**Background**
Home owners with a roof array and a battery want one unit that links both to their three-phase supply. We need a wall-mounted 10 kW hybrid solar inverter, fitted by electricians on garage or outside walls. We plan 30,000 a year. We have electronics, winding, assembly and test lines. Regional suppliers offer casting, machining, plastics and rubber moulding, sheet metalwork, extrusion, powder pressing, foam cutting, springs, cables and coating.

**Goals**
- Feed 10 kW into 400 V, 50 Hz, at 96.5 % efficiency or better.
- Take three DC inputs of up to 1000 V and 13 A. The third also serves a 120 to 650 V battery, both ways.
- Let a gloved hand isolate all DC inputs from the front with at most 3 N m. The break must not depend on how fast the hand moves.
- Show status and allow settings without a phone.
- Let one electrician connect grid and data cables from the front, through an opening of at least 240 x 90 mm.
- Allow cooling parts that wear or foul to be changed on the wall without opening the sealed electronics.

**Constraints**
- At most 450 mm wide, 620 mm high and 260 mm deep; at most 25 kg.
- IP65, protection class I, −20 to 50 °C.
- Cables enter from below: common latching PV connectors with M12 panel threads; four cables of 8 to 17 mm through M25 glands. The grid cable has five cores of 4 to 6 mm² behind a 25 A breaker.
- Hangs on M6 wall screws and carries 750 N in all: its weight and a person leaning on it.
- Survives 10 g shocks in its carton.
- Stored voltage falls below 60 V within five minutes of switching off.
- Safety to IEC 62109; DC isolation to IEC 60947-3.
- Works cost at most 900 euros.

The designer's answer:

**1. Heat and weight set the layout**

10 kW at 400 V is 10,000/(1.73 × 400) = 14.4 A a phase. I rate the path for 16 A. The efficiency target allows 363 W of loss; I budget 310 W.

Without fans, 363 W at 6 W/m²K and a 30 K rise needs 2.0 m² of fins. With 3 mm fins and a 6 mm base of 450 x 620, that is about 12.6 kg of aluminium. The sink and duct chosen here weigh about 6.4 kg, so the unit would pass 25 kg. Blowing outside air through the electronics would lose IP65.

So the depth is split in three: controls in front, a sealed tub from 20 to 130 mm, and a wet air duct behind it to 233 mm. Two 92 mm fans blow upward through the duct. At half their free 184 m³/h, 270 W warms the air by about 10 K. A small fan stirs the sealed air.

**2. A drawn tub keeps the water out**

The tub is 2 mm aluminium 5052, drawn 110 deep with a 4 degree taper. Its sheet area is about 0.35 m², or 1.9 kg. A casting with 3 mm walls would take 2.8 kg and still need its sealing faces machined. The mass and cost aims both favour drawing.

A pressed 1.5 mm lid closes the tub, flange on flange. That hard stop squeezes the 3 mm foam to 2 mm, or 33 %. The other foam seals work to the same gap. The board's standoffs, the earth stud and the studs for the finned choke sinks are welded to the tub, so they add no holes. The choke cans' own studs do pass through it, under sealing washers and cap nuts.

**3. Eighteen power devices share one sink**

Sixteen transistors at 11 W and two diodes at 9 W give 194 W. Twenty fins, 86 x 123, offer 20 × 2 × 0.086 × 0.123 = 0.42 m². At 15 W/m²K the sink runs about 31 K above its air.

Each row of devices lies on one 2 mm alumina strip, sunk 1 mm into the sink. From device metal to sink the surface path is 7.2 + 1 = 8.2 mm. One leaf spring presses two devices with about 65 N each, so nine screws do the work of eighteen.

**4. The DC break must beat 1000 V at any hand speed**

Contacts turned directly by the knob could be left half open, with an arc standing. Here the knob winds a spring for about 40 of its 45 degrees. A cam then lifts a catch and the contacts snap over. If they stick, a dog lets the hand drive them.

Each pole breaks twice, so a string has four breaks of about 22 mm. At 15 V/mm in narrow slots plus 25 V a break, they take 4 × (22 × 15 + 25) = 1420 V. Breaking one pole only would give 710 V, which is too little.

The spring gives 0.6 N m at its weakest. Twenty-four dimples at 2.4 N, friction 0.2 and radius 36 resist with 0.41 N m.

**5. Heavy chokes stand on metal, not on the board**

Three boost chokes and three grid chokes are identical, which saves tools and winding set-ups. Two strands of 1.8 mm wire carry 16 A at 3.1 A/mm². Each set of three is potted in a drawn aluminium can on the tub's back, with a finned sink behind it in the duct. The board carries none of their weight, about 7.7 kg when potted.

**6. Stored charge has to drain**

Eight 470 µF, 550 V capacitors form two banks in series, good for 1100 V. A 45 kΩ bleeder across each bank gives a time constant of 4 × 470 µF × 45 kΩ = 85 s. From 1000 V to 60 V takes 2.8 of these, about 238 s. At 1000 V each bleeder loses 500²/45,000 = 5.6 W, so it is made of three 15 kΩ, 5 W resistors in series, which take 1.9 W each. The six stand in a row on the power board, 24 mm above the capacitors, which their heat would age. A moulded holder steadies the cans' free ends.

**7. The electrician opens only the bottom**

Making the whole front a door would disturb the main seal and the DC wiring at every visit. Instead, two screws free the lower cover and six free a small lid over a 271 x 110 opening. A liner behind it covers the rest of the works. The disconnector hangs on the inner lid; its harnesses have loops that let the front lift 100 mm in assembly.

**8. Hanging**

The duct's slot rests on a 2 mm steel bracket. I design for 850 N, which puts about 10 MPa on the bracket's top edge. With all of it at the front face, tipping pulls 850 × 233/440 = 450 N on two sloping lugs 36 wide. The duct touches them 8 mm above the ends of the relief slots beside them; with the slope's push the lever is about 9.3 mm, and the bending 225 × 9.3/24 = 87 MPa. Eight M5 screws join duct and tub, at 106 N each in shear; the top pair also takes at most 850 × 130/344 = 321 N in tension.

**Making, at 30,000 a year**
- Covers, liner, grilles and capacitor holder: injection-moulded PC-ABS V0. Trims: ASA. Knob and switch housings: glass-filled PA6. These shapes need draft and even walls. The display screws' pilots are 1.85 mm wide, as 1.7 mm would be tight for 2.2 mm screws.
- Tub and choke cans: drawn 5052, with generous corner radii. The tub is painted with its earth joints masked. Inner lid: pressed.
- Duct and bracket: stamped and folded galvanised steel.
- Heat sinks: extruded 6063, so the fins run straight; then milled or drilled.
- Gaskets: die-cut foam.
- Choke and transformer cores: pressed powder; their coils are wound in-house.
- Bought: fans, capacitors, relays, semiconductors, terminals, connectors, glands, vent, display and fasteners.

**Assembly**
1. Weld studs to the tub; fit vent, fan socket, connectors and glands.
2. Wind and pot the chokes; bolt in the cans and their sinks.
3. Fit heat sink and duct, and lacquer the bare spots behind the tub.
4. Lower the soldered power board onto the strips; screw down springs and board.
5. Add the control board and lay the power harnesses.
6. Fit liner, stirring fan, capacitor holder and communication board.
7. Build controls, upper cover and disconnector onto the inner lid.
8. Rest this front 100 mm above the tub, plug in its harnesses, close it, lacquer the bare spots on the flange and add the trims.
9. Fit apron, wiring lid, lower cover and duct fans; test.

**Check against the brief**
The model below does not yet have a way to change the stirring fan or the heat sinks from outside, nor the 12 kΩ bleeder resistors that a sure discharge needs.
- Size: met, 405 x 563 x 233 mm of the 450 x 620 x 260 allowed.
- Mass: to be tested, 21.6 kg specified. A sum by piece with wiring comes to about 23 kg of the 25 allowed, too near for an estimate, so weigh the first units.
- 10 kW and efficiency: to be tested; 310 W lost would be 97.0 %.
- DC inputs: wires carry 13/4 = 3.3 A/mm²; connectors, wires and terminals are rated for 1000 V; heating of the disconnector and the third input's battery service to be tested.
- Isolation: the spring needs 1.5 N m at release and the knob is designed for 2, below the limit of 3; effort to be tested. The arc figure is calculation only and is the largest risk: a prototype must break 1000 V at 13 A before release.
- Status and settings: met, with display, two light bars and six keys.
- Wiring opening: met, 271 x 110 mm for the 240 x 90 asked.
- Cable entries: met, six M12 connectors, four M25 glands for 8 to 17 mm cables and a five-way 6 mm² grid terminal.
- Changing cooling parts: met for the duct fans, which unclip from below. Missed for the stirring fan, which needs the inner lid off, and for fouled heat sinks, which can only be blown clean in place. Question to the buyer: will sinks cleaned in place do, and a stirring fan changed with the inner lid off? Sinks changed from outside would need a second heat joint and run the transistors hotter.
- IP65: to be tested for the sealed housing. The two duct fans sit in the wet duct, where IP55 would miss the brief, so they are bought to IP65, at a higher price.
- Temperature range and 10 g shocks: to be tested.
- Class I, IEC 62109 and IEC 60947-3: the tub has an earth stud, and the housing's other metal parts are screwed to it or to each other. Paint could break this bond, so the tub is masked where metal parts are screwed to it, and lacquer seals the bare spots in the wet duct and on the flange outside the lid's gasket against corrosion. The bond is unproven; all three to be tested.
- Hanging, on three M6 wall screws: met by calculation at 850 N, against 750, for the bracket's top edge and lugs (10 and 87 MPa, where DX51D yields from about 140) and the duct screws (161 N each in tension, where an M5 of A2-50 yields at about 3,000). Not shown is the bending of the bracket between its wall screws and of the duct's sheet above the slot: work out both before release, then test them and the plastic front under a leaning person.
- Discharge: about four minutes at nominal values, but capacitors 20 % and resistors 5 % high take 238 × 1.2 × 1.05 = 300 s, all of the five minutes. Resistors of 12 kΩ would cut that to 240 s, at 2.3 W each; they aren't in the model yet. To be tested, and with it how warm the bleeders get.
- Cost: not costed; price the parts and labour against the 900 euros before ordering tools. The drawn tub, shared choke design and paired device springs serve it.

Other weak spots: the supply transformer's voltage clamp rests on a calculated leakage, to be measured on the first wound samples. The duct's handled edges need brushing by hand. Harness lengths need a trial on the first units.

design.py (build123d, millimetres) builds the pieces and their assembly, and ends with product, the parts list, where each made piece names the folder of its shop programs. Its other words: bodies: what moves as one, the first standing still; joins: how the copies of a body hold; joints: a tree, each at 0 in the pose drawn; after: joints that move first; holds_by: the pair that keeps a setting, or hand, or load; stops: copies that meet at the end of a range; followers: pushed along until they touch; springs: their two ends; order: each copy with the way it comes from, and how far; show: about six seconds of the product at work; stands: false if it is held, hung or bolted down; mounted: what a wall, door or bench holds; comes_out: pulls right out; window: a spring in windows of both bodies; bends: pressed aside as the other moves; in_place: wound, tied or threaded where it sits; yearly: how many are made in a year; spec: the ratings, loads, sizes and flows of such a product; drives: what moves each axis; tools: tool points with their payload; harnesses: wires and cables with their ends, holds and runs, cut to length. Part 1 of 6:

FILE: design.py
"""Wall-mounted 10 kW three-phase hybrid solar inverter.

x runs to the right, z up from the lowest edge, y from the crown of the front to the wall.
Covers, trims, tub, lid, liner and duct share that origin; every other piece has its own.
"""
import functools
import math

from build123d import *


HEIGHT, WIDTH, DEPTH = 563, 405, 233
SIDES = (-1, 1)
FOOT = (Align.CENTER, Align.CENTER, Align.MIN)
DRAFT, RIB_DRAFT, SHUT_OFF = 1, 0.6, 3  # an edge along which cavity and core shut on each other leans most
ROOT_R = 0.5  # at the feet of ribs and bosses
GATE_ROOM = 0.6  # left free beside the stub of a gate
M2_CLEAR, M3_CLEAR, M4_CLEAR, M5_CLEAR = 2.4, 3.2, 4.5, 5.5
CLINCH_M4, CLINCH_M5 = (4, 5.4, 7.9), (5, 6.4, 8.7)  # thread, shank, body
INSERT_M3, INSERT_M4 = (3, 4, 6), (4, 5, 8)  # thread, outside, length
WELD_FLANGE = (1.5, 0.8)  # studs and bushes for capacitor-discharge welding to ISO 13918: wider than the shank, and high


def both(*points):
    """Points (x, z) on the left and on the right."""
    return [(side * x, z) for side in SIDES for x, z in points]


def row(count, pitch, middle=0):
    return [middle + pitch * (k - (count - 1) / 2) for k in range(count)]


def grid(xs, ys=(0,)):
    return [(x, y) for x in xs for y in ys]


def slope(degrees):
    return math.tan(math.radians(degrees))


def polar(r, degrees):
    return r * math.cos(math.radians(degrees)), r * math.sin(math.radians(degrees))


def corner_angle(a, b, opposite):
    """The angle between the sides a and b of a triangle."""
    return math.degrees(math.acos((a**2 + b**2 - opposite**2) / (2 * a * b)))


def sag(x, radius):
    """How far an arc has left its tangent, x from the apex."""
    return math.copysign(abs(radius) - math.sqrt(radius**2 - x**2), radius)


# Fascia
FASCIA_DEPTH, WALL, RIB, SEAM_GAP, EDGE_R, INSIDE_R = 26.5, 2.5, 1.5, 0.5, 1, 0.8
CROWN_R, TOP_R, BOTTOM_R, SEAM_R = 2400, -1150, 1035, 850
SEAM_Z, SKIRT_DRAFT, ACROSS = 206, 1.5, (-180, 180)
SKIRT_RIM = 2.2  # the skirts thicken from the rim to the face
PANEL_EDGE = [(149.7, -5), (161, 281), (165.7, 570)]  # arc between covers and trim
TRIM_EDGE = [(150.5, 11), (174.5, 33), (190.3, 56), (198.7, 281), (WIDTH / 2, 511), (185.5, 534), (165.5, 551)]  # three arcs
TRIM_FACE = [(140, 4.2), (165.5, 5.9), (205, 13.6)]  # arc across the trim's front
TRIM_CORNER_R, TRIM_EDGE_R, TRIM_DRAFT = 20, 1.2, 0.55
TRIM_BACK_X = (145.5, 158.5)  # inner edge of the back wall, below and above the tub
TRIM_RIBS, TRIM_RIB_FOOT, TRIM_RIB_LEAN, TRIM_RIB_TIP = row(22, 20, 281.5), 9.9, 11.5, 1
TRIM_BEADS, TRIM_BEAD, TRIM_BACK_TOP = [30, *TRIM_RIBS, 532], 0.8, 547.5
RAIL_T, RAIL_GAP, RAIL_Y, RAIL_Z, RAIL_POINT = 2, 0.3, (8.2, 14.8), (24, 228), 22  # the rails close the trims beside the lower cover
TENONS, TENON_Y, TENON_TIP = [*TRIM_RIBS[:4], *row(3, 20, 200)], (9.6, 13.2), RAIL_GAP + 0.2
TONGUE_Y, TONGUE_T, TONGUE_Z, TONGUE_REACH = 9.3, 2, (230, 535), 3.5
LIP_HALF, LIP_REACH, LIP_T = (55, 62), 3.5, 2
RIM_GAPS = ((72, 3), (93, 20), (135, 32))  # middle and width; the outer one is widened to let the hooks' slide out
GUSSETS = row(8, 36.5)
COVER_RIB_X, COVER_RIB_Z, SKIRT_RIBS, SKIRT_RIB_TOP, COVER_FOOT_Z = 91, (230, 512), row(4, 60), 42, (68, 212)
WEDGES, WEDGE_ROOT, WEDGE_REACH = sorted({x for middle, w in RIM_GAPS for x in row(2, w - 2 * RIB, middle)}), 16, 4.2
LUG_X, LUG_Y, LUG_Z = 130.5, 14, (14, 23)
COVER_SCREW_X, COVER_SCREW_Y, COVER_SCREW_Z, COVER_POCKET, COVER_POCKET_LENGTH = 135.5, 19, 11.5, 11, 23
COVER_WAY = (0, -1 / math.sqrt(5), -2 / math.sqrt(5))  # the lower cover leaves along its wedges
APRON_HALF, APRON_Y, APRON_PEG, APRON_PEG_AT = 122.5, 24.5, 4, (127, 18.5)
APRON_HOOK, APRON_BARB, APRON_CATCH = (2.2, 3.6), (1.5, 1.8), FASCIA_DEPTH + 0.1  # the apron bows to snap into the trims

# Controls
RECESS_Y, RECESS_BLEND = 5, 3
RECESS_MOUTH = (52.5, 57, 217, 439, 17)  # half width below and above, bottom, top, corner radius
RECESS_FLOOR = (46, 49.5, 225, 431, 10)
RECESS_ARCS = (420, -300)
KNOB_Z, KNOB_D, KNOB_HOLE, KNOB_TURN = 386, 70, 74, 45
KNOB_BAR, KNOB_RIM, BOWL_MOUTH, BOWL_DEPTH, SHAFT = 12, 3, 30, 14.5, 6
KNOB_WALL, KNOB_FLANGE, KNOB_EDGE_R, BAR_DRAFT, BAR_ROOT_R = 2.2, (4, 2), 1.5, 6, 3  # wall and flange
BOWL_R = (BOWL_MOUTH**2 / (BOWL_DEPTH - KNOB_RIM) + BOWL_DEPTH - KNOB_RIM) / 2
MARK_R, MARK, MARK_DEPTH, KNOB_COLLAR = 44, (0.8, 4.5), 0.3, 3.5
KNOB_BACK = RECESS_Y + WALL + KNOB_COLLAR + 2.5
WINDOW, WINDOW_Z, CONTROLS_R = (67.5, 56.5), 292, 1.5
SCREEN, SCREEN_Z = (52, 35.5), 286
BEZEL_FLANGE, BEZEL_FLANGE_T, PANE_T, PANE_LAP, PANE_GATE = (72.5, 61, 2), 1.2, 2, 2.5, 6
KEY, KEYS_Z, KEY_TRAVEL, KEY_PROUD = (21, 9.5), 246.5, 1, 1
KEYS = [(x, z) for z in row(2, -12.4) for x in row(3, 23.8)]
KEYMAT, KEYMAT_PIPS = (78, 31, 1), both((33, 0))
KEYPAD_GASKET = (KEYMAT[0] - 3, KEYMAT[1] - 3, 2.5, 3)  # presses the keymat's rim: middle line, corner radius, width
KEY_FLANGE, KEY_POCKETS, KEY_POCKET = 1, grid(row(2, 9.5)), (8.5, 6.5, 0.5, 3)
DOME_R, DOME_KNEE, DOME_PRELOAD, PILL_R, PILL_T, PIP_D = 4.2, (2.3, 2.9), 0.3, 1.5, 0.5, 2
LIGHT_POCKET = (30, 2.9, 0.5, 6.5)  # over the lamps
LIGHT_BAR, LIGHT_X, LIGHT_Z, LIGHT_TILT = (33, 5.5), 17.8, 221.7, 2
DISPLAY_Y, DISPLAY_Z, DISPLAY_BOARD = 12.5, 273, (92, 116)
BACKER, BACKER_T, BACKER_HOLE, BACKER_HOLES = (94, 38, 3), 3, 2.6, grid(row(2, 84), row(2, 27))  # a plate behind the board keeps the keypad's seal pressed
BACKER_SCREWS, SCREEN_SCREWS = [(x, KEYS_Z + z) for x, z in BACKER_HOLES], both((42, 325))
DISPLAY_SCREWS, DISPLAY_BOSS = BACKER_SCREWS + SCREEN_SCREWS, (5.2, 1.85, 5.7)  # bosses: outside, hole and its depth
SEAL_WALL, SEAL_WALL_R, SEAL_WALL_T, DISPLAY_OPENING = (124, 125), 7, 1.8, (96, 117)
DISPLAY_GASKET = (SEAL_WALL[0] - 2, SEAL_WALL[1] - 2, 6, 5.5)  # middle line, corner radius, width
COVER_BOSSES, COVER_BOSS = both((54, 222), (54, 324)), (7.5, 2.9, 11.5)

# Tub and lids: every outline is a rounded rectangle about the same four corner centres
TUB_Z, CORNER_X, CORNER_Z = 286, 128.5, 205
TUB_T, TUB_TAPER, TUB_R, TUB_R_Y, TUB_BACK = 2, 4, 35, 27, 130
FLANGE_Y, FLANGE_R, SCREW_R, LEDGE_R = 20, 57.5, 51, (38, 42)
FLOOR_Y, TUB_BENDS = TUB_BACK - TUB_T, (6, 3, 1.5, 1.5)
TUB_GASKET = (2 * CORNER_X + sum(LEDGE_R), 2 * CORNER_Z + sum(LEDGE_R), sum(LEDGE_R) / 2, LEDGE_R[1] - LEDGE_R[0])
LID_T, PLATEAU_Y, PLATEAU_R, LID_STEP = 1.5, 15, 27, 5
LID_Y = FLANGE_Y - LID_T
WELL_R, WELL_SLOPE, WELL_EDGE, SHAFT_HOLE, BOSS_HOLE = 35, 40, 43, 10, 3.8  # the lid is sunk behind the knob
OPENING, OPENING_Z, OPENING_R, BEAD, BEAD_LAND, BEAD_W = (271, 110), 129.5, 11, 2, 1.2, 5
WIRING_LID, WIRING_GASKET = (298, 145, 9), (OPENING[0] + 8, OPENING[1] + 8, OPENING_R + 4)  # the gasket lies round the bead
WIRING_LID_T, WIRING_BAND, WIRING_EAR = 2.5, 4, 6  # the gasket is narrow between its ears round the screws, so that the lid bows under 0.25
WIRING_SCREWS = both((143, 193), (143, 74)) + [(0, 196), (0, 63)]
WIRING_HOLES = [(x, z - OPENING_Z) for x, z in WIRING_SCREWS]
FOAM_T, FOAM_GAP = 3, 2  # gaskets, free and squeezed
GASKET_STOP, STOP_HOLE, LID_WASHER = (4.3, 7, FOAM_GAP), 6.8, (4.1, 7.2, 1)  # the screws clamp through rings that sit in the foam


def on_flange(angle):
    """A point on the line of screws round a corner of the tub."""
    a = math.radians(angle)
    return CORNER_X + SCREW_R * math.cos(a), TUB_Z + math.copysign(CORNER_Z, angle) + SCREW_R * math.sin(a)


TRIM_SCREWS = [on_flange(-45), *[(CORNER_X + SCREW_R, z) for z in row(3, 120, 281.5)], on_flange(25)]
BOTTOM_SCREWS, TOP_SCREWS = [both((55, z)) for z in row(2, 2 * (CORNER_Z + SCREW_R), TUB_Z)]
FLANGE_SCREWS = both(*TRIM_SCREWS) + TOP_SCREWS  # these go in from behind
TRIM_SCREW_Y, TRIM_WELL = 24.5, 9.2
TRIM_SLEEVE, TRIM_SLIDE = (4.2, 5.5, TRIM_SCREW_Y - FLANGE_Y - TUB_T), 1.5  # the screws clamp through steel sleeves, on which the trim slides from its middle as it warms
HOOKS, HOOK_SLOT, HOOK_PASS = both((126.5, TUB_Z + CORNER_Z + SCREW_R)), (12.5, 5), (12.5, 8)
HOOK_CATCH, HOOK_BARB, HOOK_LEAD, HOOK_W, HOOK_T = FLANGE_Y + TUB_T + 0.3, 1.2, (0.8, 3.3), 11.5, 2
PEGS, PEG_D, PEG_SLOT, PEG_FOOT = both(on_flange(69)), 4, (5.8, 4.2), 9  # the slots keep the hooks engaged and leave the cover's width free

# Entries: (x, y) in the tub's bottom wall, (x, z) in its back
GLANDS, GLAND_HOLE = list(zip(row(4, 42, 48), (45.5, 60, 45.5, 60))), 25.3  # M25 x 1.5
PV_FEMALES = [(x, 39.5) for x in row(3, 30, -84.5)]
PV_MALES = [(x, 81.5) for x in row(3, 30, -75)]
M12_HOLE, PV_TAIL = 12.3, 16
OUTWARD = [0, math.sin(math.radians(TUB_TAPER)), -math.cos(math.radians(TUB_TAPER))]
INWARD = [-v for v in OUTWARD]
GROMMET, GROMMET_HOLE = (118, 283.5), 12
FAN_CABLE, FAN_LEAD, GROMMET_SEAL = 4.5, 3.5, (-1, 5)  # the cable through the grommet, a fan's own lead, and where the grommet closes on the jacket
LEAD_GUARD, GUARD_T, GUARD_FOOT = (18, 21, 7.5), 1.2, 4  # width, reach from the grommet, and height
VENT = (0, 130)
EARTH_STUD, EARTH_THREAD, EARTH_WASHER, LUG_T, LUG_BARREL = (45, 68.5), (6, 16), (6.4, 12, 1.6), 1, 3.4
LUG_LENGTH, LUG_TURNS = 26.5, (-15, 210)  # the earth wire hangs in a bow between its lugs
THIN_NUT, LOCK_WASHER_M6, LOCK_WASHER_M4 = (6, 10, 3), (6.1, 11.8, 1.6), (4.1, 7.6, 0.9)

# Duct, fans and bracket
DUCT_T, DUCT_FRONT, DUCT_BACK, DUCT_Z = 2, 146.5, 140.5, (73, 507.5)
DUCT_TOP_RISE, DUCT_EDGE, RELIEF = 2.5, TUB_BACK + 1, 2.5
FACET_X, FACET_DROP, FACET_RISE = 135.5, 3, (5.5, 8)  # the sides turn in at 45 degrees, above and below
DUCT_FLANGES, DUCT_FLANGE_X = ((126, 232), (400, 488)), 127
DUCT_SCREWS = both(*grid((135,), (136, 197, 410, 480)))  # their heads keep clear of the power board's live pins
LEG_X, LEG_Z, LEG_FOOT = (34.5, 95.5), 6.5, 16
HANG_SLOT, HANG_Z = (160, 37.5), 447
BAFFLE_X, BAFFLE_W, BAFFLE_Z, DIVIDER_W = 111.5, 37, (263, 370.5), 35
TABS_X, TAB_W, TAB_LENGTH = (70, -123), 16, 8
LOCK_AT, LOCK_HOLE, OUTER_EARTH = (47, 24), 8.5, (88.5, 223.5)
EARTH_TAP = dict(tap=5, pitch=0.8, h=0)  # M5 for a second earth wire
OUTLET_CELL, OUTLET_PITCH, OUTLET, OUTLET_Y = 9, 12.2, (21, 8), 180
FANS_X, FAN_Y, FAN_LIFT = (-69, 69), 182, 8
LEDGE_X = 2 * FANS_X[1] - DIVIDER_W / 2
GRILLE, GRILLE_SHIFT, GRILLE_MOUTH, GRILLE_RIM, GRILLE_DOME = (132.5, 99.5), -1, 44.5, 51, 8
GRILLE_BARS, GRILLE_BAR, GRILLE_SPOKES, GRILLE_SPOKE, GRILLE_HUB, GRILLE_DIMPLE = row(5, 6, 25.5), 1.8, (26, 64, 116, 154), 3, 13, (5, 0.8)
SHROUD, SHROUD_R, SHROUD_T, FAN_BOSS = 94.5, 6, 2, (9, 2.7)
GUIDES, GUIDE = grid((0,), row(2, 60)), (LEDGE_X - DIVIDER_W / 2 - 0.6, RIB, 0, 4)  # ribs that centre a grille between ledge and divider
LATCH_X, LATCH_Y, LATCH_WINDOW, LATCH_W, LATCH_NOTCH = 59, (-20.5, 16), (8, 8), 7, (61.3, 7.6)  # a notch's end and width
LATCH_INSIDE = [(0, 0), (0.2, 13.6), (1.4, 13.6)]  # a hairpin that springs out over the duct's ledge
LATCH_TAB = [(4.6, 3), (4.8, -WALL), (6, -WALL), (6.1, DUCT_T)]  # stands in the window, and is pushed inward to let go
LATCH_OUTSIDE = [(7.6, DUCT_T + 0.3), (2.3, 15), (-1.2, 15), (-1.6, 0)]
DUCT_FAN = dict(side=92, depth=25, pitch=82.5, flange=4, bore=88.2, hub=37, arms=4, arm=3)
LEAD_SOCKET_Z, LEAD_SOCKET, SOCKET_AXIS, SOCKET_TAIL = 152, (42, 18, 16), 10, (8, 12)  # the duct fans unplug for cleaning: the mouths' height, the body, and its bend relief
SOCKET_WAYS, SOCKET_MOUTH = row(2, 28), (8, 7)  # M8, 3 poles, to IEC 61076-2-104
SOCKET_EAR, SOCKET_STUDS = (34, 2.5), both((12, 26))  # reach from the mouths and thickness
FAN_NOTCH = 32  # a duct fan's frame grips its lead this far behind the axis
STIR_FAN = dict(side=60, depth=15, pitch=50, flange=7.5, bore=57, hub=29, arms=3, arm=2.4)
STIR_AT, SHELF = (96, 312), 70
BRACKET, BRACKET_T, BRACKET_LUG, LUG_W = (140, 18), 2, 8, 36  # it enters the slot with 10 to spare on each side and in height
LUGS_X, LUG_ROOT, LUG_LEAN, LUG_PLAY, LUG_RELIEF = row(2, 62), -6, 45, 0.3, 3  # the lugs are ramps that catch the duct up to 9 off the wall and draw it in
BRACKET_SCREWS, BRACKET_HOLE = [(x, -BRACKET[1] / 2) for x in row(3, 61)], 6.6  # M6 x 50 wall screws

# Heat sink and transistors
SINK_X, SINK_Z, SINK = -22, 315.5, (228, 123, 100)
SINK_BASE, FINS, FIN_ROOT, FIN_TIP = 14, 20, 3.4, 2.3
SINK_CUTOUT, SINK_GROOVE, GROOVE_W, SINK_GASKET = (202, 86), (217, 112, 8), 5, 3.5
LEG_PITCH = 21  # leaves 7.5 between the transistors' metal backs
SINK_SCREWS = grid(sorted(row(2, 192) + row(2, 5 * LEG_PITCH)), row(2, 96))  # their heads lie between the gate supplies' live pins
HOLDERS_X = row(9, LEG_PITCH)  # three boost legs, then two holders for each phase
HOLDER, HOLDER_COLLAR, HOLDER_SKIRT, HOLDER_HOLE, HOLDER_WALL = (19.4, 52), 9.8, 4.9, 6.6, 2.2  # collar, skirts and wall insulate post and leaf
LEAF, LEAF_T, LEAF_FLAT, LEAF_R, LEAF_SET = (14, 6, 44), 0.8, 8, 4, 1.5  # widths and length; its tips are pressed back 1.5 and give 65 N each
HOLDER_FEET, HOLDER_FOOT = grid((0,), row(2, LEAF[2])), (12, 6, 1, 0.4)
HOLDER_PEGS, HOLDER_PEG = grid((0,), row(2, LEAF[2] + 2.8)), 1.9  # stand in the power board
HOLDER_POST, DRIVER_HOLE = (3, 5.5, 9, 6, 6.5), 7.5  # thread, flats, height, stud and tapped depth; the leaves' screws go in through the board
TO247, TO247_PITCH, TO247_IN, TO247_LEAD = (15.9, 21, 5), 5.45, 10, 24.5
TO247_METAL = (13.5, 1.2, 17.7)  # the live part of its back: width, start and end
PAD_MARGIN, PAD_POCKET, PAD_T, HOLDER_TOP = 6, 1, 1, 8  # one strip lies under each row and stands PAD_T above its pocket: 8.2 of creepage to the sink
PAD = (2 * (HOLDERS_X[-1] + PAD_MARGIN) + round(TO247[0]), 36)
HOLDER_SEAT = PAD_T + TO247[2] + HOLDER_FOOT[3]
PAD_SEAT, PAD_SEATS = (PAD[0] + 0.4, PAD[1] + 0.4, 2.2), grid((0,), row(2, 2 * (TO247_IN - PAD_MARGIN) + PAD[1]))
SINK_THREADS = [(SINK_SCREWS, (4, 0.7, 9.2)), (grid(HOLDERS_X), (3, 0.5, 9))]  # places; diameter, pitch, depth
SENSOR_SCREW, SENSOR_LUG, SENSOR_BODY, SENSOR_CORE = SINK_SCREWS[1], (4.3, 8, 0.6), (4, 8, 17), 1.2  # the thermistor by the boost legs

# Chokes: rings are (outside, bore, height)
STRINGS_X, PHASES_X = row(3, 47, -60), row(3, 20, 106)  # lanes of the power board: inputs run up, phases down
CHOKE_CORE, CHOKE_WOUND = (72, 42, 26), (82, 26, 38)
DC_CORE, DC_WOUND, DC_ARC, DC_FILTERS = (36, 22, 15), (42, 14, 22), 140, grid(STRINGS_X, (132,))
AC_CORE, AC_WOUND, AC_ARC, AC_FILTER = (48, 30, 18), (56, 20, 27), 95, (103, 198)
SEPARATOR_T = 2
POTS, POT, POT_T, POT_R, POT_BEND = both((65, 466)), (128, 90, 92), 1.5, 13, 6
POT_STUDS = [*both((40, 29)), (40, -34), (-40, -11)]  # on the right pot; none stands before the hanging slot
POT_STUD, POT_NUT_THREAD, POT_HOLE, SEALING_WASHER = (5, 10), 8, 7, (5.2, 12, 1)
POT_PAD, POT_PAD_T, POTTING_LEVEL, CHOKES_X = (114, 40, 2), 3, 89, row(3, 40)  # the resin covers the chokes by 3
POT_LINER_T, CHOKE_DIVIDER, DIVIDERS_X = 0.5, (1.6, 85, 82), row(2, CHOKES_X[-1])
POT_SINK, POT_SINK_BASE, POT_SINK_Z, POT_FINS, POT_FIN = (64, 54, 55), 5, 476, row(4, 7.5, 19.25), (2.4, 1.6)  # fins in the duct behind each pot
POT_SINK_STUDS, POT_SINK_STUD = grid((0,), row(2, 32)), (5, 12)
CHOKE_LIFT = POT_T + 0.8 * POT_PAD_T + CHOKE_WOUND[0] / 2  # the chokes dent their pad

# Supply transformer: a pair of ETD 29 cores to IEC 63093-6 in a lying bobbin
ETD, ETD_LEG, ETD_WINDOW, ETD_GAP, ETD_AXIS = (29.8, 15.8), 9.5, (22.7, 11), 1, 14  # lengths are one core's; the gap gives 0.43 mH
BOBBIN_TUBE, BOBBIN_FLANGE, BOBBIN_LENGTH, BOBBIN_RAIL, BOBBIN_FOOT = (10, 11.8), (21.7, 0.8), 21.1, (35, 6), 2.5
COIL_WIDTH, COIL_BUILDS = 16, {"Primary winding": 1.3, "Layer tape": 0.3, "Secondary winding": 1.3, "Bias winding": 0.5, "Outer tape": 0.3}  # from the tube outward
INTERLAYER = (0.2, 0.8)  # tape between the primary's two layers, and the room at its far end where the wire turns back
COIL_LEADS = {"Primary winding": (0.4, (4, 6)), "Secondary winding": (1, (12, 7)), "Bias winding": (0.35, (1, 2))}  # wire, and the pins of start and finish; all are wound one way
BOBBIN_PINS = {k: at for k, at in enumerate(grid(row(6, 5), (12.5,)) + grid(row(6, 5), (-12.5,)), 1) if k not in (3, 5)}  # none stands beside the switch's pin

# Boards: y is the face that carries the parts
POWER_Y, POWER_T, POWER_Z, POWER_BOARD = 116, 2, 241, (286, 326)
BOARD_T, BOARD_R, PIN_PLAY, STANDOFF, STANDOFF_THREAD = 1.6, 3, 0.3, (7.1, FLOOR_Y - POWER_Y - POWER_T), 7.5
LINK_CAN, LINK_Z, LINK_CANS = (35, 60), 233, grid(row(4, 38), row(2, 37))
CUP_WALL, CUP_HEIGHT, CUP_VENT, CUP_SCREWS = 1.8, 13, 26, both((38, 0))  # the holder over the link capacitors
CUP_BORE, CUP_ROOM, CUP_WINDOW = 36.6, 2.5, 13  # for cans up to 36 x 62
EARTH_SCREW, BOARD_HOLE = (133, 86), 5.4  # the board floats on its screws, and follows the posts on the heat sink
POWER_SCREWS = [EARTH_SCREW, (-134, 86), (4, 86), (55, 142), *both((133, 396)), (62, 396), (-40, 383)]  # each earths the control circuits' ground
PILLARS = [(-134, 114), (134, 184), *both((134, 226))]
CONTROL_AT, CONTROL_BOARD, CONTROL_LIFT = (-34, 372.5), (172, 63), 16
CONTROL_SCREWS = [(-115, 399), (47, 399), (-115, 366), (-75, 372), (47, 383)]
CONTROL_Y = POWER_Y - CONTROL_LIFT - BOARD_T
COMM_AT, COMM_BOARD, COMM_Y = (-2, 220), (244, 98), 34.4
COMM_SCREWS, COMM_BOSS = [*grid((-114, -29, 3, 60, 114), (197,)), *both((108, 252))], (6.5, 2.2)
SIGNALS_X, SHORT_X, SOCKETS = (-33.5, -19.5, 17), (-116, 47), grid((88, 110), (181,))
COMM_RESTS, COMM_REST = grid(SIGNALS_X + SHORT_X, (182,)), 10  # ribs behind the terminals
SIGNAL_Z, SIGNAL_PITCH, SIGNAL_TERMINAL, SERVICE_SOCKET = 177.5, 2.5, (7, 7.5), (-91, 175.5)
RADIO_AT, RADIO_BOARD, RADIO_LIFT, RADIO_PINS = (-69.5, 192), (53, 26), 2.5, 7
RADIO_Y = COMM_Y - RADIO_LIFT - BOARD_T
RADIO_JACK, JACK_HEIGHT, ANTENNA, ANTENNA_Z, COAX = (-64, 201), 1.25, (40, 7, 0.8), 328, 1.13
LINER_Y, LINER_T, LINER_R, LINER_HALF, LINER_Z = (20.5, 46, 86), 2, 3, 142, (62, 106, 275)
LINER_WELLS = [((-37.5, 80, 158.5), (-35, 78, 128)), ((43.5, 138.5, 183), (45, 136.5, 132))]  # left, right and top, at the rim and at the floor
LINER_POCKETS, LINER_POCKET_Z, LINER_POCKET = ((-7.5, 10.5), (13, 24), (33.5, 10.5)), 159, (12, 8)  # middles and widths; height and depth
LINER_RESTS, LINER_REST = (-89, -27, 66), (14.5, 14)  # width, and how far the ramp reaches below the board
LINER_NICHE, NICHE_DEPTH, NICHE_TAPER, LINER_CHEEK = (33, 120, 78, 112), 4, 35, 11  # round the grid terminal, and the block on its left
PILLAR = POWER_Y - LINER_Y[1]
RIBBON_WAY = (100, 9)
GRID_TERMINAL_AT, GRID_TERMINAL, GRID_PITCH = (88.5, 97.5), (45, 21, 34), 9
WIRE_TERMINAL = (11, 16, 20)
LEGS_X = [SINK_X + x for x in HOLDERS_X]
PEG_HOLES = ([(x, SINK_Z + z) for x in LEGS_X for _, z in HOLDER_PEGS], HOLDER_PEG + PIN_PLAY)
INPUT_TERMINALS = grid(row(6, 15, -81.5), (88,))  # plus and minus of each input
SENSORS_Z, LEG_TERMINAL_Z = 188.5, SINK_Z + 16.5
GATE_SUPPLIES = [*[(LEGS_X[k] + LEG_PITCH / 2, 376, 270) for k in (2, 3, 5, 7)], (-128, 252, 90), (-112, 236, 90)]  # first pin, and the way of the others
GATE_SLOT, GATE_SLOTS = (8, 1.5, 0.6), [(x, z + polar(6.35, turn)[1]) for x, z, turn in GATE_SUPPLIES]  # under their barriers
CHOKE_TERMINALS = [*[((x + 12, SENSORS_Z), (leg - LEG_PITCH / 2, LEG_TERMINAL_Z)) for x, leg in zip(STRINGS_X, LEGS_X)],
                   *[((leg + LEG_PITCH / 2, LEG_TERMINAL_Z), (x, 378)) for x, leg in zip(PHASES_X, LEGS_X[3::2])]]  # both ends of each choke
RIBBONS_X, RIBBON_Z, RIBBON_HEIGHT = row(2, 44), (300, 249, 348), 11.7  # headers on the display, communication and control boards
CONTROL_RIBBON = ["+24V", "GND", "+24V", "GND", "CONTROL_TX", "CONTROL_RX", "GND", "SHUTDOWN", None, "+3V3"]  # pin by pin, on boxed headers to IEC 60603-13
DISPLAY_RIBBON = ["+5V", "GND", "+5V", "GND", "DISPLAY_TX", "DISPLAY_RX", None, "DISPLAY_RESET", "GND", "DISPLAY_BOOT"]  # each lacks another pin, as a key: a swap would bridge the barrier
PLUG_GRIP = 0.06
XH_HEADERS = {"duct fans": (4, (96, 398)), "stirring fan": (3, (112, 398)), "heat sink NTC": (2, (-132, 381))}  # JST XH: ways and middle; no plug fits another's header
XH_PITCH, XH_HOLE = 2.5, 1
COAX_WAY, COAX_HOLE = (-40, 308), 5  # the antenna's plug passes the display board

# Wiring
DC_WIRE, CHOKE_WIRE, FAN_WIRE, SLEEVE_T = 4.2, 4.8, 1.4, 0.4  # over the insulation, and a sleeve's wall
MOUNT_STUD, MOUNT_BOSS, MOUNT_T = (5, 8), (8.5, 8.5), 1.2  # tie mounts are pushed onto weld studs, so the tub stays tight and no adhesive carries a wire
SADDLE_X, SADDLE, TIE_SLOT = 11.5, (6, 11, 4.5), (5.4, 1.8)  # for ties up to 4.8 wide
DC_MOUNTS, BOOST_MOUNTS, FAN_MOUNTS = grid((64,), (190, 265)), grid((101,), (352, 235)), grid((89,), (318, 372))  # (y, z) on the side walls
DUCT_MOUNT, POT_MOUNT = (106, 220, -50), 22  # (x, z, turn) behind the tub; depth behind a pot's rim
LEAD_CROSSINGS = ((-POT[0] / 2, 0, 180), (12, -POT[1] / 2, -90))  # where and which way the leads cross each pot's rim
EAR_W, EAR_END, TIE_BAR = 15, 10, 10  # a moulded ear for a tie: width, reach past the bundle, and the bar between its slots
CUP_EAR = (68, 60)  # on the capacitor holder, for the grid chokes' leads
EDGE_STRIP, EDGE_STRIP_T, PAST_BAFFLE = (50, 2.8), 1, (137, 160)  # length and grip; (x, y) at which the fan cable passes the baffle's edge

# DC disconnector, drawn switched on: a snap box and six contact boxes, stacked back from its mounting face
SWITCH_Y, SWITCH, SWITCH_WALL, SWITCH_PLAY, SPIGOT_PLAY = FLANGE_Y + FOAM_GAP, (100, 66, 4), 2, 0.2, 0.3
SNAP_BOX, PARTITION_T, DECK, DECK_WALL, POLES = 20, 2.5, 7.5, 1.6, 6
SWITCH_SCREWS, TIE_RODS, TIE_ROD, SPIGOT = both((24, -14), (24, 14)), both((45.5, -28.5), (45.5, 28.5)), (3, 60, 4.5), (5.4, 1.2)  # a tie rod's thread, length, and reach past the last box
SWITCH_GASKET, SWITCH_GASKET_HOLES = (61, 41, 5), [(SWITCH_SCREWS, STOP_HOLE), ([(0, 0)], 15)]
HUB, BUSH, SEAL_CORD, SEAL_SEAT, SHAFT_GRIP, SHAFT_LENGTH = 12, (18.5, 4.5), 1.5, (14.4, 2), 10.5, 27.5
DISC_T, LOADER_CUP, INDEXER_CUP, CUP_DEPTH = 2.2, (10, 12.8), (13.2, 15.6), 10.5  # the cups' radii
BASE_R, TOOTH_R, CAM_R, CAM_RAMP, CAM_DWELL, BACKLASH = 16, 18.1, 18.7, 20, 2, 0.5  # radii, then angles
STOP_LUG, STOP_R = (6, 22.5), 19.3
DOG_ARC, DOG_FREE = 50, 40  # once the catch is off, the hand drives stuck contacts directly
PIVOT_R, PIVOT_ANGLE, PIVOT_PIN, PIVOT_TOP = 22.4, 45, (3, 20), -1.2
CATCH_REACH, CATCH_W, CATCH_ARM, CATCH_EYE, CATCH_TAIL, TAIL_R = 14, 15, 2.8, 3.2, (-2, 5), 2
SNAP_WIRE, SNAP_COIL_R, SNAP_TURNS, SNAP_PITCH, SNAP_LEG, SNAP_PRELOAD = 2.2, 8.5, 3.5, 2.3, 14, 28  # 0.6 N m at rest and 1.5 N m at release
CATCH_SPRING = dict(wire=0.6, outer=4.4, active_coils=12, free_length=27.5)  # 6 N on the catches' tails
CONTACT_R, KNIFE, KNIFE_SHOULDER = 36, (5, 0.8), 9  # each of a string's four breaks opens 22
CONTACTS = both((CONTACT_R, 0))  # in on the right and out on the left
BRIDGE_T, BRIDGE_ARM, BRIDGE_RING, BRIDGE_BOSS, BRIDGE_DIMPLE = 0.5, 5.5, 19, (15, 0.7), (2.4, 0.55)  # each dimple is pressed back by 0.25 with 2.4 N
ROTOR_R, ROTOR_T, ROTOR_HUB, ROTOR_EDGE, ROTOR_PEG, ROTOR_PEGS = 40, 2, 26, 4.5, 2, grid((25,), row(2, 6))
ARC_SLOT, ARM_FREE, CHAMBER_X = 1.3, 10, 41  # the slot's width, the length of an arm that springs, and half the chamber
VENT_POCKET, VENT_NOTCH = 24, (4, 2)  # the gas cools in a pocket on each side and leaves sideways
ROD, ROD_CORNER, ROD_BORE, ROD_HEAD = 8, 1.4, 4.4, (16, 1.2)
TAB, TAB_X, TAB_ROOT, TAB_SLEEVE = (6.3, 8), 55.5, 8.5, (10.4, 10)  # flat tab 6.3 x 0.8 to IEC 61210, pointing down
SLEEVE_TOP, KNIFE_TOP = 0.5 - TAB_ROOT, (KNIFE[0] + SWITCH_PLAY) / 2
WING_X, WING_W, WING_TIES, SWITCH_EAR = -82, 22, (-24, -34), (16, -62)  # the DC harnesses are tied to a wing and an ear of the partition, which take their pull off the tabs
LOADER_Z, INDEXER_Z = -BUSH[1] - SWITCH_PLAY - DISC_T, SWITCH_PLAY + DISC_T - SNAP_BOX  # the discs' faces that look at each other
KNIFE_Z = (DECK + DECK_WALL) / 2
DECKS = [-SNAP_BOX - PARTITION_T - DECK * (k + 1) for k in range(POLES)]
ROD_LENGTH = INDEXER_Z - DECKS[-1] - KNIFE_Z + DECK / 2


# Large parts on the boards: pins, their diameter, and places (x, z) or (x, z, turn)
RELAY_PINS = [*grid(row(2, 11), (13,)), (0, 3), (0, -11)]
POWER_PARTS = {
    "Link capacitor": (grid(row(2, 10)), 1.7, [(SINK_X + x, LINK_Z + z) for x, z in LINK_CANS]),
    "Snubber capacitor": (grid((0,), row(2, -27.5)), 1, grid((65,), (204, 238))),
    "Input capacitor": (grid(row(2, 37.5)), 1, grid(STRINGS_X, (168,))),
    "Filter capacitor": (grid((0,), row(2, -27.5)), 1, grid(PHASES_X, (326,))),
    "Relay": (RELAY_PINS, 1.3, grid(PHASES_X, (291, 257))),
    "Precharge relay": (RELAY_PINS, 1.3, [(-19, 88.5, 270)]),
    "Test relay": (grid((-2.5, 2.5, -13, 13)), 0.7, [(-120, 209)]),
    "Precharge resistor": (grid(row(2, 10)), 1, [(3.5, 104)]),
    "Bleeder resistor": (grid(row(2, 5)), 0.8, [(x - LEG_PITCH / 2, 300, 90) for x in LEGS_X[:6]]),  # one chain across the link, joined to its midpoint; the pins pass between the holders
    "Current sensor": (grid((-6.5, -3.8, 3.8, 6.5), (-3.5,)) + grid(row(4, 2.54), (6.5,)), 1, [(x - 8, SENSORS_Z) for x in STRINGS_X] + [(x + 2, 356, 90) for x in PHASES_X]),
    "Residual sensor": (grid(row(4, GRID_PITCH, -6), (8, -8)) + grid((21,), row(4, 3.5)), 1.7, [(90, 134)]),
    "Varistor": (grid(row(2, 10)), 1, [*[(x - 6, 104) for x in STRINGS_X], (-136, 143, 90)]),
    "Earth arrester": (grid(row(2, 10)), 1, [(22, 127)]),
    "Earth capacitor": (grid(row(2, 10)), 1, [(45, 127), (-136, 170, 90)]),
    "Line capacitor": (grid(row(2, -15)), 0.8, grid((26,), row(3, 13, 102))),
    "Mains supply": ([*grid(row(2, 20.8), (-22.5,)), (2.4, 22.5), (10.4, 22.5)], 1, [(128, 125)]),
    "Grid varistor": (grid(row(2, -10)), 1, grid((47,), row(3, 13, 102))),
    "Transformer bobbin": (list(BOBBIN_PINS.values()), 0.8, [(32, 168)]),
    "Supply fuse": (grid((0,), row(2, -30)), 0.8, [(60, 170)]),
    "Wire terminal": (grid((0,), row(2, 8)), 1.3, INPUT_TERMINALS + [at for ends in CHOKE_TERMINALS for at in ends]),
    "Grid terminal": (grid(row(5, GRID_PITCH), row(2, 10)), 1.5, [GRID_TERMINAL_AT]),
    "Board header": (grid(row(30, 2.54), row(2, 2.54)), 0.7, [(CONTROL_AT[0], 397)]),
    "DC filter winding": (grid((7,), row(2, 24)), 2.2, [(x, z, turn) for x, z in DC_FILTERS for turn in (0, 180)]),
    "AC filter winding": (grid((14.5,), row(2, 24)), 2.5, [(*AC_FILTER, turn) for turn in (210, 90, 330)]),
}
COMM_PARTS = {
    "Network socket": (grid(row(2, 11.43)), 2.95, SOCKETS),
    "Signal terminal": (grid(row(5, SIGNAL_PITCH)), 0.8, grid(SIGNALS_X, (SIGNAL_Z,))),
    "Short terminal": (grid(row(3, SIGNAL_PITCH)), 0.8, grid(SHORT_X, (SIGNAL_Z,))),
    "Interface supply": (grid((-17.8,), row(2, 5.08)) + grid((17.8,), row(2, 20.3)), 1, [(80, 254)]),
    "Radio header": (grid(row(RADIO_PINS, 2.54)), 0.7, [(x, RADIO_AT[1], 90) for x in row(2, RADIO_BOARD[0] - 6, RADIO_AT[0])]),
}
SOCKET_SHIELD, INTERFACE_SUPPLY = both((7.75, 3.05)), (40.6, 25.4, 10.2)
BOARD_PARTS = {**POWER_PARTS, **COMM_PARTS}


# Places
def front(y):
    """The plane at depth y as seen from the front: its x and y are the product's x and z."""
    return Plane.XZ.offset(-y)


def facing(x, y, z, turn=0):
    """A place whose z points to the viewer."""
    return Pos(x, y, z) * Rot(90, 0, 0) * Rot(0, 0, turn)


def backing(x, y, z):
    """A place whose z points to the wall."""
    return Pos(x, y, z) * Rot(-90, 0, 0)


def tub_r(y):
    """The outer corner radius of the tub's wall at depth y."""
    return TUB_R - (y - TUB_R_Y) * slope(TUB_TAPER)


def under_tub(x, y, turn=0):
    """A place on the tub's bottom wall whose z points outward."""
    return Pos(x, y, TUB_Z - CORNER_Z - tub_r(y)) * Rot(180 + TUB_TAPER, 0, 0) * Rot(0, 0, turn)


def on_wall(side, y, z):
    """A place inside the tub's left (-1) or right (1) wall whose z points inward, and whose x points to the lid."""
    across, lean = polar(1, TUB_TAPER)
    return Plane((side * (CORNER_X + tub_r(y) - TUB_T / 2), y, z), (side * lean, -across, 0), (-side * across, -lean, 0)).location * Pos(0, 0, TUB_T / 2)


def on_board(name):
    return [facing(x, POWER_Y if name in POWER_PARTS else COMM_Y, z, *turn) for x, z, *turn in BOARD_PARTS[name][2]]


def pin_holes(name):
    """The places of a part's pins in the front view, and the diameter of their holes."""
    pins, d, _ = BOARD_PARTS[name]
    spots = [(place * Pos(*pin)).position for place in on_board(name) for pin in pins]
    return [(p.X, p.Z) for p in spots], d + PIN_PLAY


# Sketches and bodies that several pieces use
def rounded(w, h, r, at=(0, 0)):
    with BuildSketch() as s:
        with Locations(at):
            RectangleRounded(w, h, r) if r else Rectangle(w, h)
    return s.sketch


def span(x0, x1, y0, y1, r=0):
    return rounded(abs(x1 - x0), abs(y1 - y0), r, ((x0 + x1) / 2, (y0 + y1) / 2))


def frame(w, h, r, width):
    """A strip of that width along a rounded rectangle."""
    with BuildSketch() as s:
        RectangleRounded(w + width, h + width, r + width / 2)
        RectangleRounded(w - width, h - width, r - width / 2, mode=Mode.SUBTRACT)
    return s.sketch


def polygon(*points):
    area = sum(a[0] * b[1] - a[1] * b[0] for a, b in zip(points, points[1:] + points[:1]))
    with BuildSketch() as s:
        Polygon(*(points if area > 0 else points[::-1]), align=None)
    return s.sketch


def blanked(corners):
    """An outline through corners (x, y, radius)."""
    with BuildSketch() as s:
        add(polygon(*[(x, y) for x, y, _ in corners]))
        for x, y, r in corners:
            fillet(s.vertices().sort_by_distance((x, y))[0], r)
    return s.sketch


def bent(points, t, radii):
    """The section of a sheet whose middle runs through the points, with an inside radius at each bend."""
    line = [Vector(*p) for p in points]
    ways = [(b - a).normalized() for a, b in zip(line, line[1:])]
    normals = [Vector(-w.Y, w.X) for w in (ways[0], *ways, ways[-1])]
    mitres = [(a + b) * (t / 2 / (1 + a.dot(b))) for a, b in zip(normals, normals[1:])]
    rim = [p + m for p, m in zip(line, mitres)] + [p - m for p, m in zip(line, mitres)][::-1]
    with BuildSketch() as s:
        add(polygon(*[(p.X, p.Y) for p in rim]))
        for k, r in enumerate(radii, 1):
            inward = mitres[k] * math.copysign(1, ways[k - 1].cross(ways[k]).Z)
            fillet(s.vertices().sort_by_distance(line[k] + inward)[0], r)
            fillet(s.vertices().sort_by_distance(line[k] - inward)[0], r + t)
    return s.sketch


def slab(sketch, plane, start, end):
    with BuildPart() as p:
        with BuildSketch(plane.offset(start)):
            add(sketch)
        extrude(amount=end - start, dir=plane.z_dir)
    return p.part


def prism(sketch, y0, y1):
    """A front view, from depth y0 to y1."""
    return slab(sketch, front(0), -y1, -y0)


def tapered(near, y0, far, y1):
    """A drafted body between two front views."""
    with BuildPart() as p:
        for sketch, y in ((near, y0), (far, y1)):
            with BuildSketch(front(y)):
                add(sketch)
        loft(ruled=True)
    return p.part


def block(w, h, r, height, draft=DRAFT):
    """A drafted block that stands on z = 0."""
    lean = height * slope(draft)
    with BuildPart() as p:
        with BuildSketch():
            add(rounded(w, h, r))
        with BuildSketch(Plane.XY.offset(height)):
            add(rounded(w - 2 * lean, h - 2 * lean, r and r - lean))
        loft(ruled=True)
    return p.part


def pocket(w, h, r, depth, blend, draft=DRAFT):
    """A drafted block whose far edges are rounded."""
    with BuildPart() as p:
        extrude(rounded(w, h, r), depth, taper=draft)
        fillet(p.edges().group_by(Axis.Z)[-1], blend)
    return p.part


def post(d, height, draft=DRAFT):
    with BuildPart() as p:
        Cone(d / 2, d / 2 - height * slope(draft), height, align=FOOT)
    return p.part


def rooted(body, r):
    """A boss or rib that stands on z = 0, with the fillet that blends it into a floor there."""
    box = body.bounding_box()
    with BuildPart() as p:
        extrude(span(box.min.X - 2 * r, box.max.X + 2 * r, box.min.Y - 2 * r, box.max.Y + 2 * r), -1)
        add(body)
        fillet(p.faces().filter_by(Axis.Z).filter_by_position(Axis.Z, -0.1, 0.1)[0].inner_wires().edges(), r)
        split(bisect_by=Plane.XY)
    return p.part

def sharp_edges(body, way=1):
    """The edges along which two faces meet in a sharp inside (1) or outside (-1) corner."""
    first, edges = {}, ShapeList()
    for face in body.faces():
        for edge in face.edges():
            normal = face.normal_at(edge @ 0.5)
            if way * first.setdefault(edge, normal).cross(normal).dot(edge % 0.5) > 0.4:
                edges.append(edge)
    return edges


def turned(*points):
    """A body of revolution about z through points (r, z)."""
    with BuildPart() as p:
        with BuildSketch(Plane.XZ):
            add(polygon(*points))
        revolve(axis=Axis.Z)
    return p.part


def hexagon(flats, z, height):
    with BuildPart() as p:
        with Locations((0, 0, z)):
            Cylinder(0.578 * flats, height, align=FOOT)
        chamfer(p.faces().sort_by(Axis.Z)[-1].edges(), 0.05 * flats)
        with BuildSketch(Plane.XY.offset(z)):
            RegularPolygon(flats / 2, 6, major_radius=False)
        extrude(amount=height, mode=Mode.INTERSECT)
    return p.part


def discs(points, d):
    with BuildSketch() as s:
        with Locations(*points):
            Circle(d / 2)
    return s.sketch


def round_corners(section, half_x, half_z, middle_z):
    """A section (r, y) led round four corner centres."""
    with BuildPart() as corner:
        with BuildSketch():
            add(section)
        revolve(axis=Axis((0, 0, 0), (0, -1, 0)), revolution_arc=90)
    with BuildPart() as p:
        for turn, a, b in ((0, half_x, half_z), (90, half_z, half_x), (180, half_x, half_z), (270, half_z, half_x)):
            with Locations(Pos(0, 0, middle_z) * Rot(0, -turn, 0) * Pos(a, 0, b)):
                add(slab(section, Plane.XY, -2 * b, 0))
                add(corner.part)
    return p.part


def tub_outline(r):
    return rounded(2 * (CORNER_X + r), 2 * (CORNER_Z + r), r, (0, TUB_Z))


# Fascia
def band(low, low_r, high, high_r, half_low=175, half_high=175, corner=0):
    """A front view between two arcs, each given by its apex and radius."""
    a, b = (half_low, low + sag(half_low, low_r)), (half_high, high + sag(half_high, high_r))
    with BuildSketch() as s:
        with BuildLine():
            ThreePointArc((-a[0], a[1]), (0, low), a)
            Line(a, b)
            ThreePointArc(b, (0, high), (-b[0], b[1]))
            Line((-b[0], b[1]), (-a[0], a[1]))
        make_face()
        if corner:
            fillet(s.vertices(), corner)
    return s.sketch


def panel(grow):
    """The field between the trims, wider by grow on each side."""
    right = [(x + grow, z) for x, z in PANEL_EDGE]
    left = [(-x, z) for x, z in right[::-1]]
    with BuildSketch() as s:
        with BuildLine():
            ThreePointArc(*right)
            Line(right[-1], left[0])
            ThreePointArc(*left)
            Line(left[-1], right[0])
        make_face()
    return s.sketch


def behind_arc(arc, back=(FASCIA_DEPTH, FASCIA_DEPTH)):
    """All that lies between an arc (x, y) and the back of the fascia."""
    with BuildPart() as p:
        with BuildSketch(Plane.XY.offset(-10)):
            with BuildLine():
                ThreePointArc(*arc)
                Polyline(arc[2], (arc[2][0], back[1]), (arc[0][0], back[0]), arc[0])
            make_face()
        extrude(amount=HEIGHT + 20, dir=(0, 0, 1))
    return p.part


def crown(depth, back=FASCIA_DEPTH, half=ACROSS[1]):
    return behind_arc([(x, depth + sag(x, CROWN_R)) for x in row(3, half)], (back, back))


def skirted(sketch, way, draft=SKIRT_DRAFT):
    """A front view drawn forward from the back of the fascia, with the draft of the top (1) or bottom (-1) skirt."""
    with BuildPart() as p:
        with BuildSketch(front(FASCIA_DEPTH)):
            add(sketch)
        extrude(amount=FASCIA_DEPTH + 2, dir=(0, -1, -way * slope(draft)))
    return p.part


def cover_ends(way, inset, draft=SKIRT_DRAFT):
    return skirted(band(inset, BOTTOM_R, HEIGHT - inset, TOP_R), way, draft)


def cover_sides(inset=0):
    return tapered(panel(-SEAM_GAP - inset), -1, panel(-0.1 - inset), FASCIA_DEPTH + 1)


def cover_share(way, inset=0):
    """All that lies above (1) or below (-1) the seam."""
    seam = SEAM_Z + way * (SEAM_GAP / 2 + inset)
    return prism(band(seam, SEAM_R, HEIGHT + 5, TOP_R) if way > 0 else band(-4, BOTTOM_R, seam, SEAM_R), -1, FASCIA_DEPTH + 1)


def cover_shell(way, rails):
    """The crowned face, skirt and side rails of the upper (1) or lower (-1) cover."""
    end = (0, 0, HEIGHT * (way > 0))
    with BuildPart() as room:
        add(crown(WALL))
        add(cover_ends(way, SKIRT_RIM, SHUT_OFF), mode=Mode.INTERSECT)
        fillet(room.edges().sort_by_distance(end)[0], INSIDE_R)
        add(rails, mode=Mode.SUBTRACT)
    with BuildPart() as p:
        add(crown(0))
        add(cover_ends(way, 0), mode=Mode.INTERSECT)
        fillet(p.edges().sort_by_distance(end)[0], EDGE_R)
        add(room.part, mode=Mode.SUBTRACT)
        add(cover_sides(), mode=Mode.INTERSECT)
        add(cover_share(way), mode=Mode.INTERSECT)
    return p.part


def recess(grow=0, sink=0):
    mouth, floor = [band(low - grow, RECESS_ARCS[0], high + grow, RECESS_ARCS[1], a + grow, b + grow, r + grow) for a, b, low, high, r in (RECESS_MOUTH, RECESS_FLOOR)]
    return tapered(mouth, sink - 0.1, floor, sink + RECESS_Y)


def cover_root(x):
    """The depth of the middle of a cover's wall."""
    return sag(x, CROWN_R) + WALL / 2


def cover_rib(x, z0, z1, end):
    """An upright rib from inside the cover's wall back to depth end."""
    root = cover_root(x)
    return backing(x, root, (z0 + z1) / 2) * block(RIB, z1 - z0, 0, end - root, RIB_DRAFT)


def light_places(y):
    return [facing(side * LIGHT_X, y, LIGHT_Z, side * LIGHT_TILT) for side in SIDES]
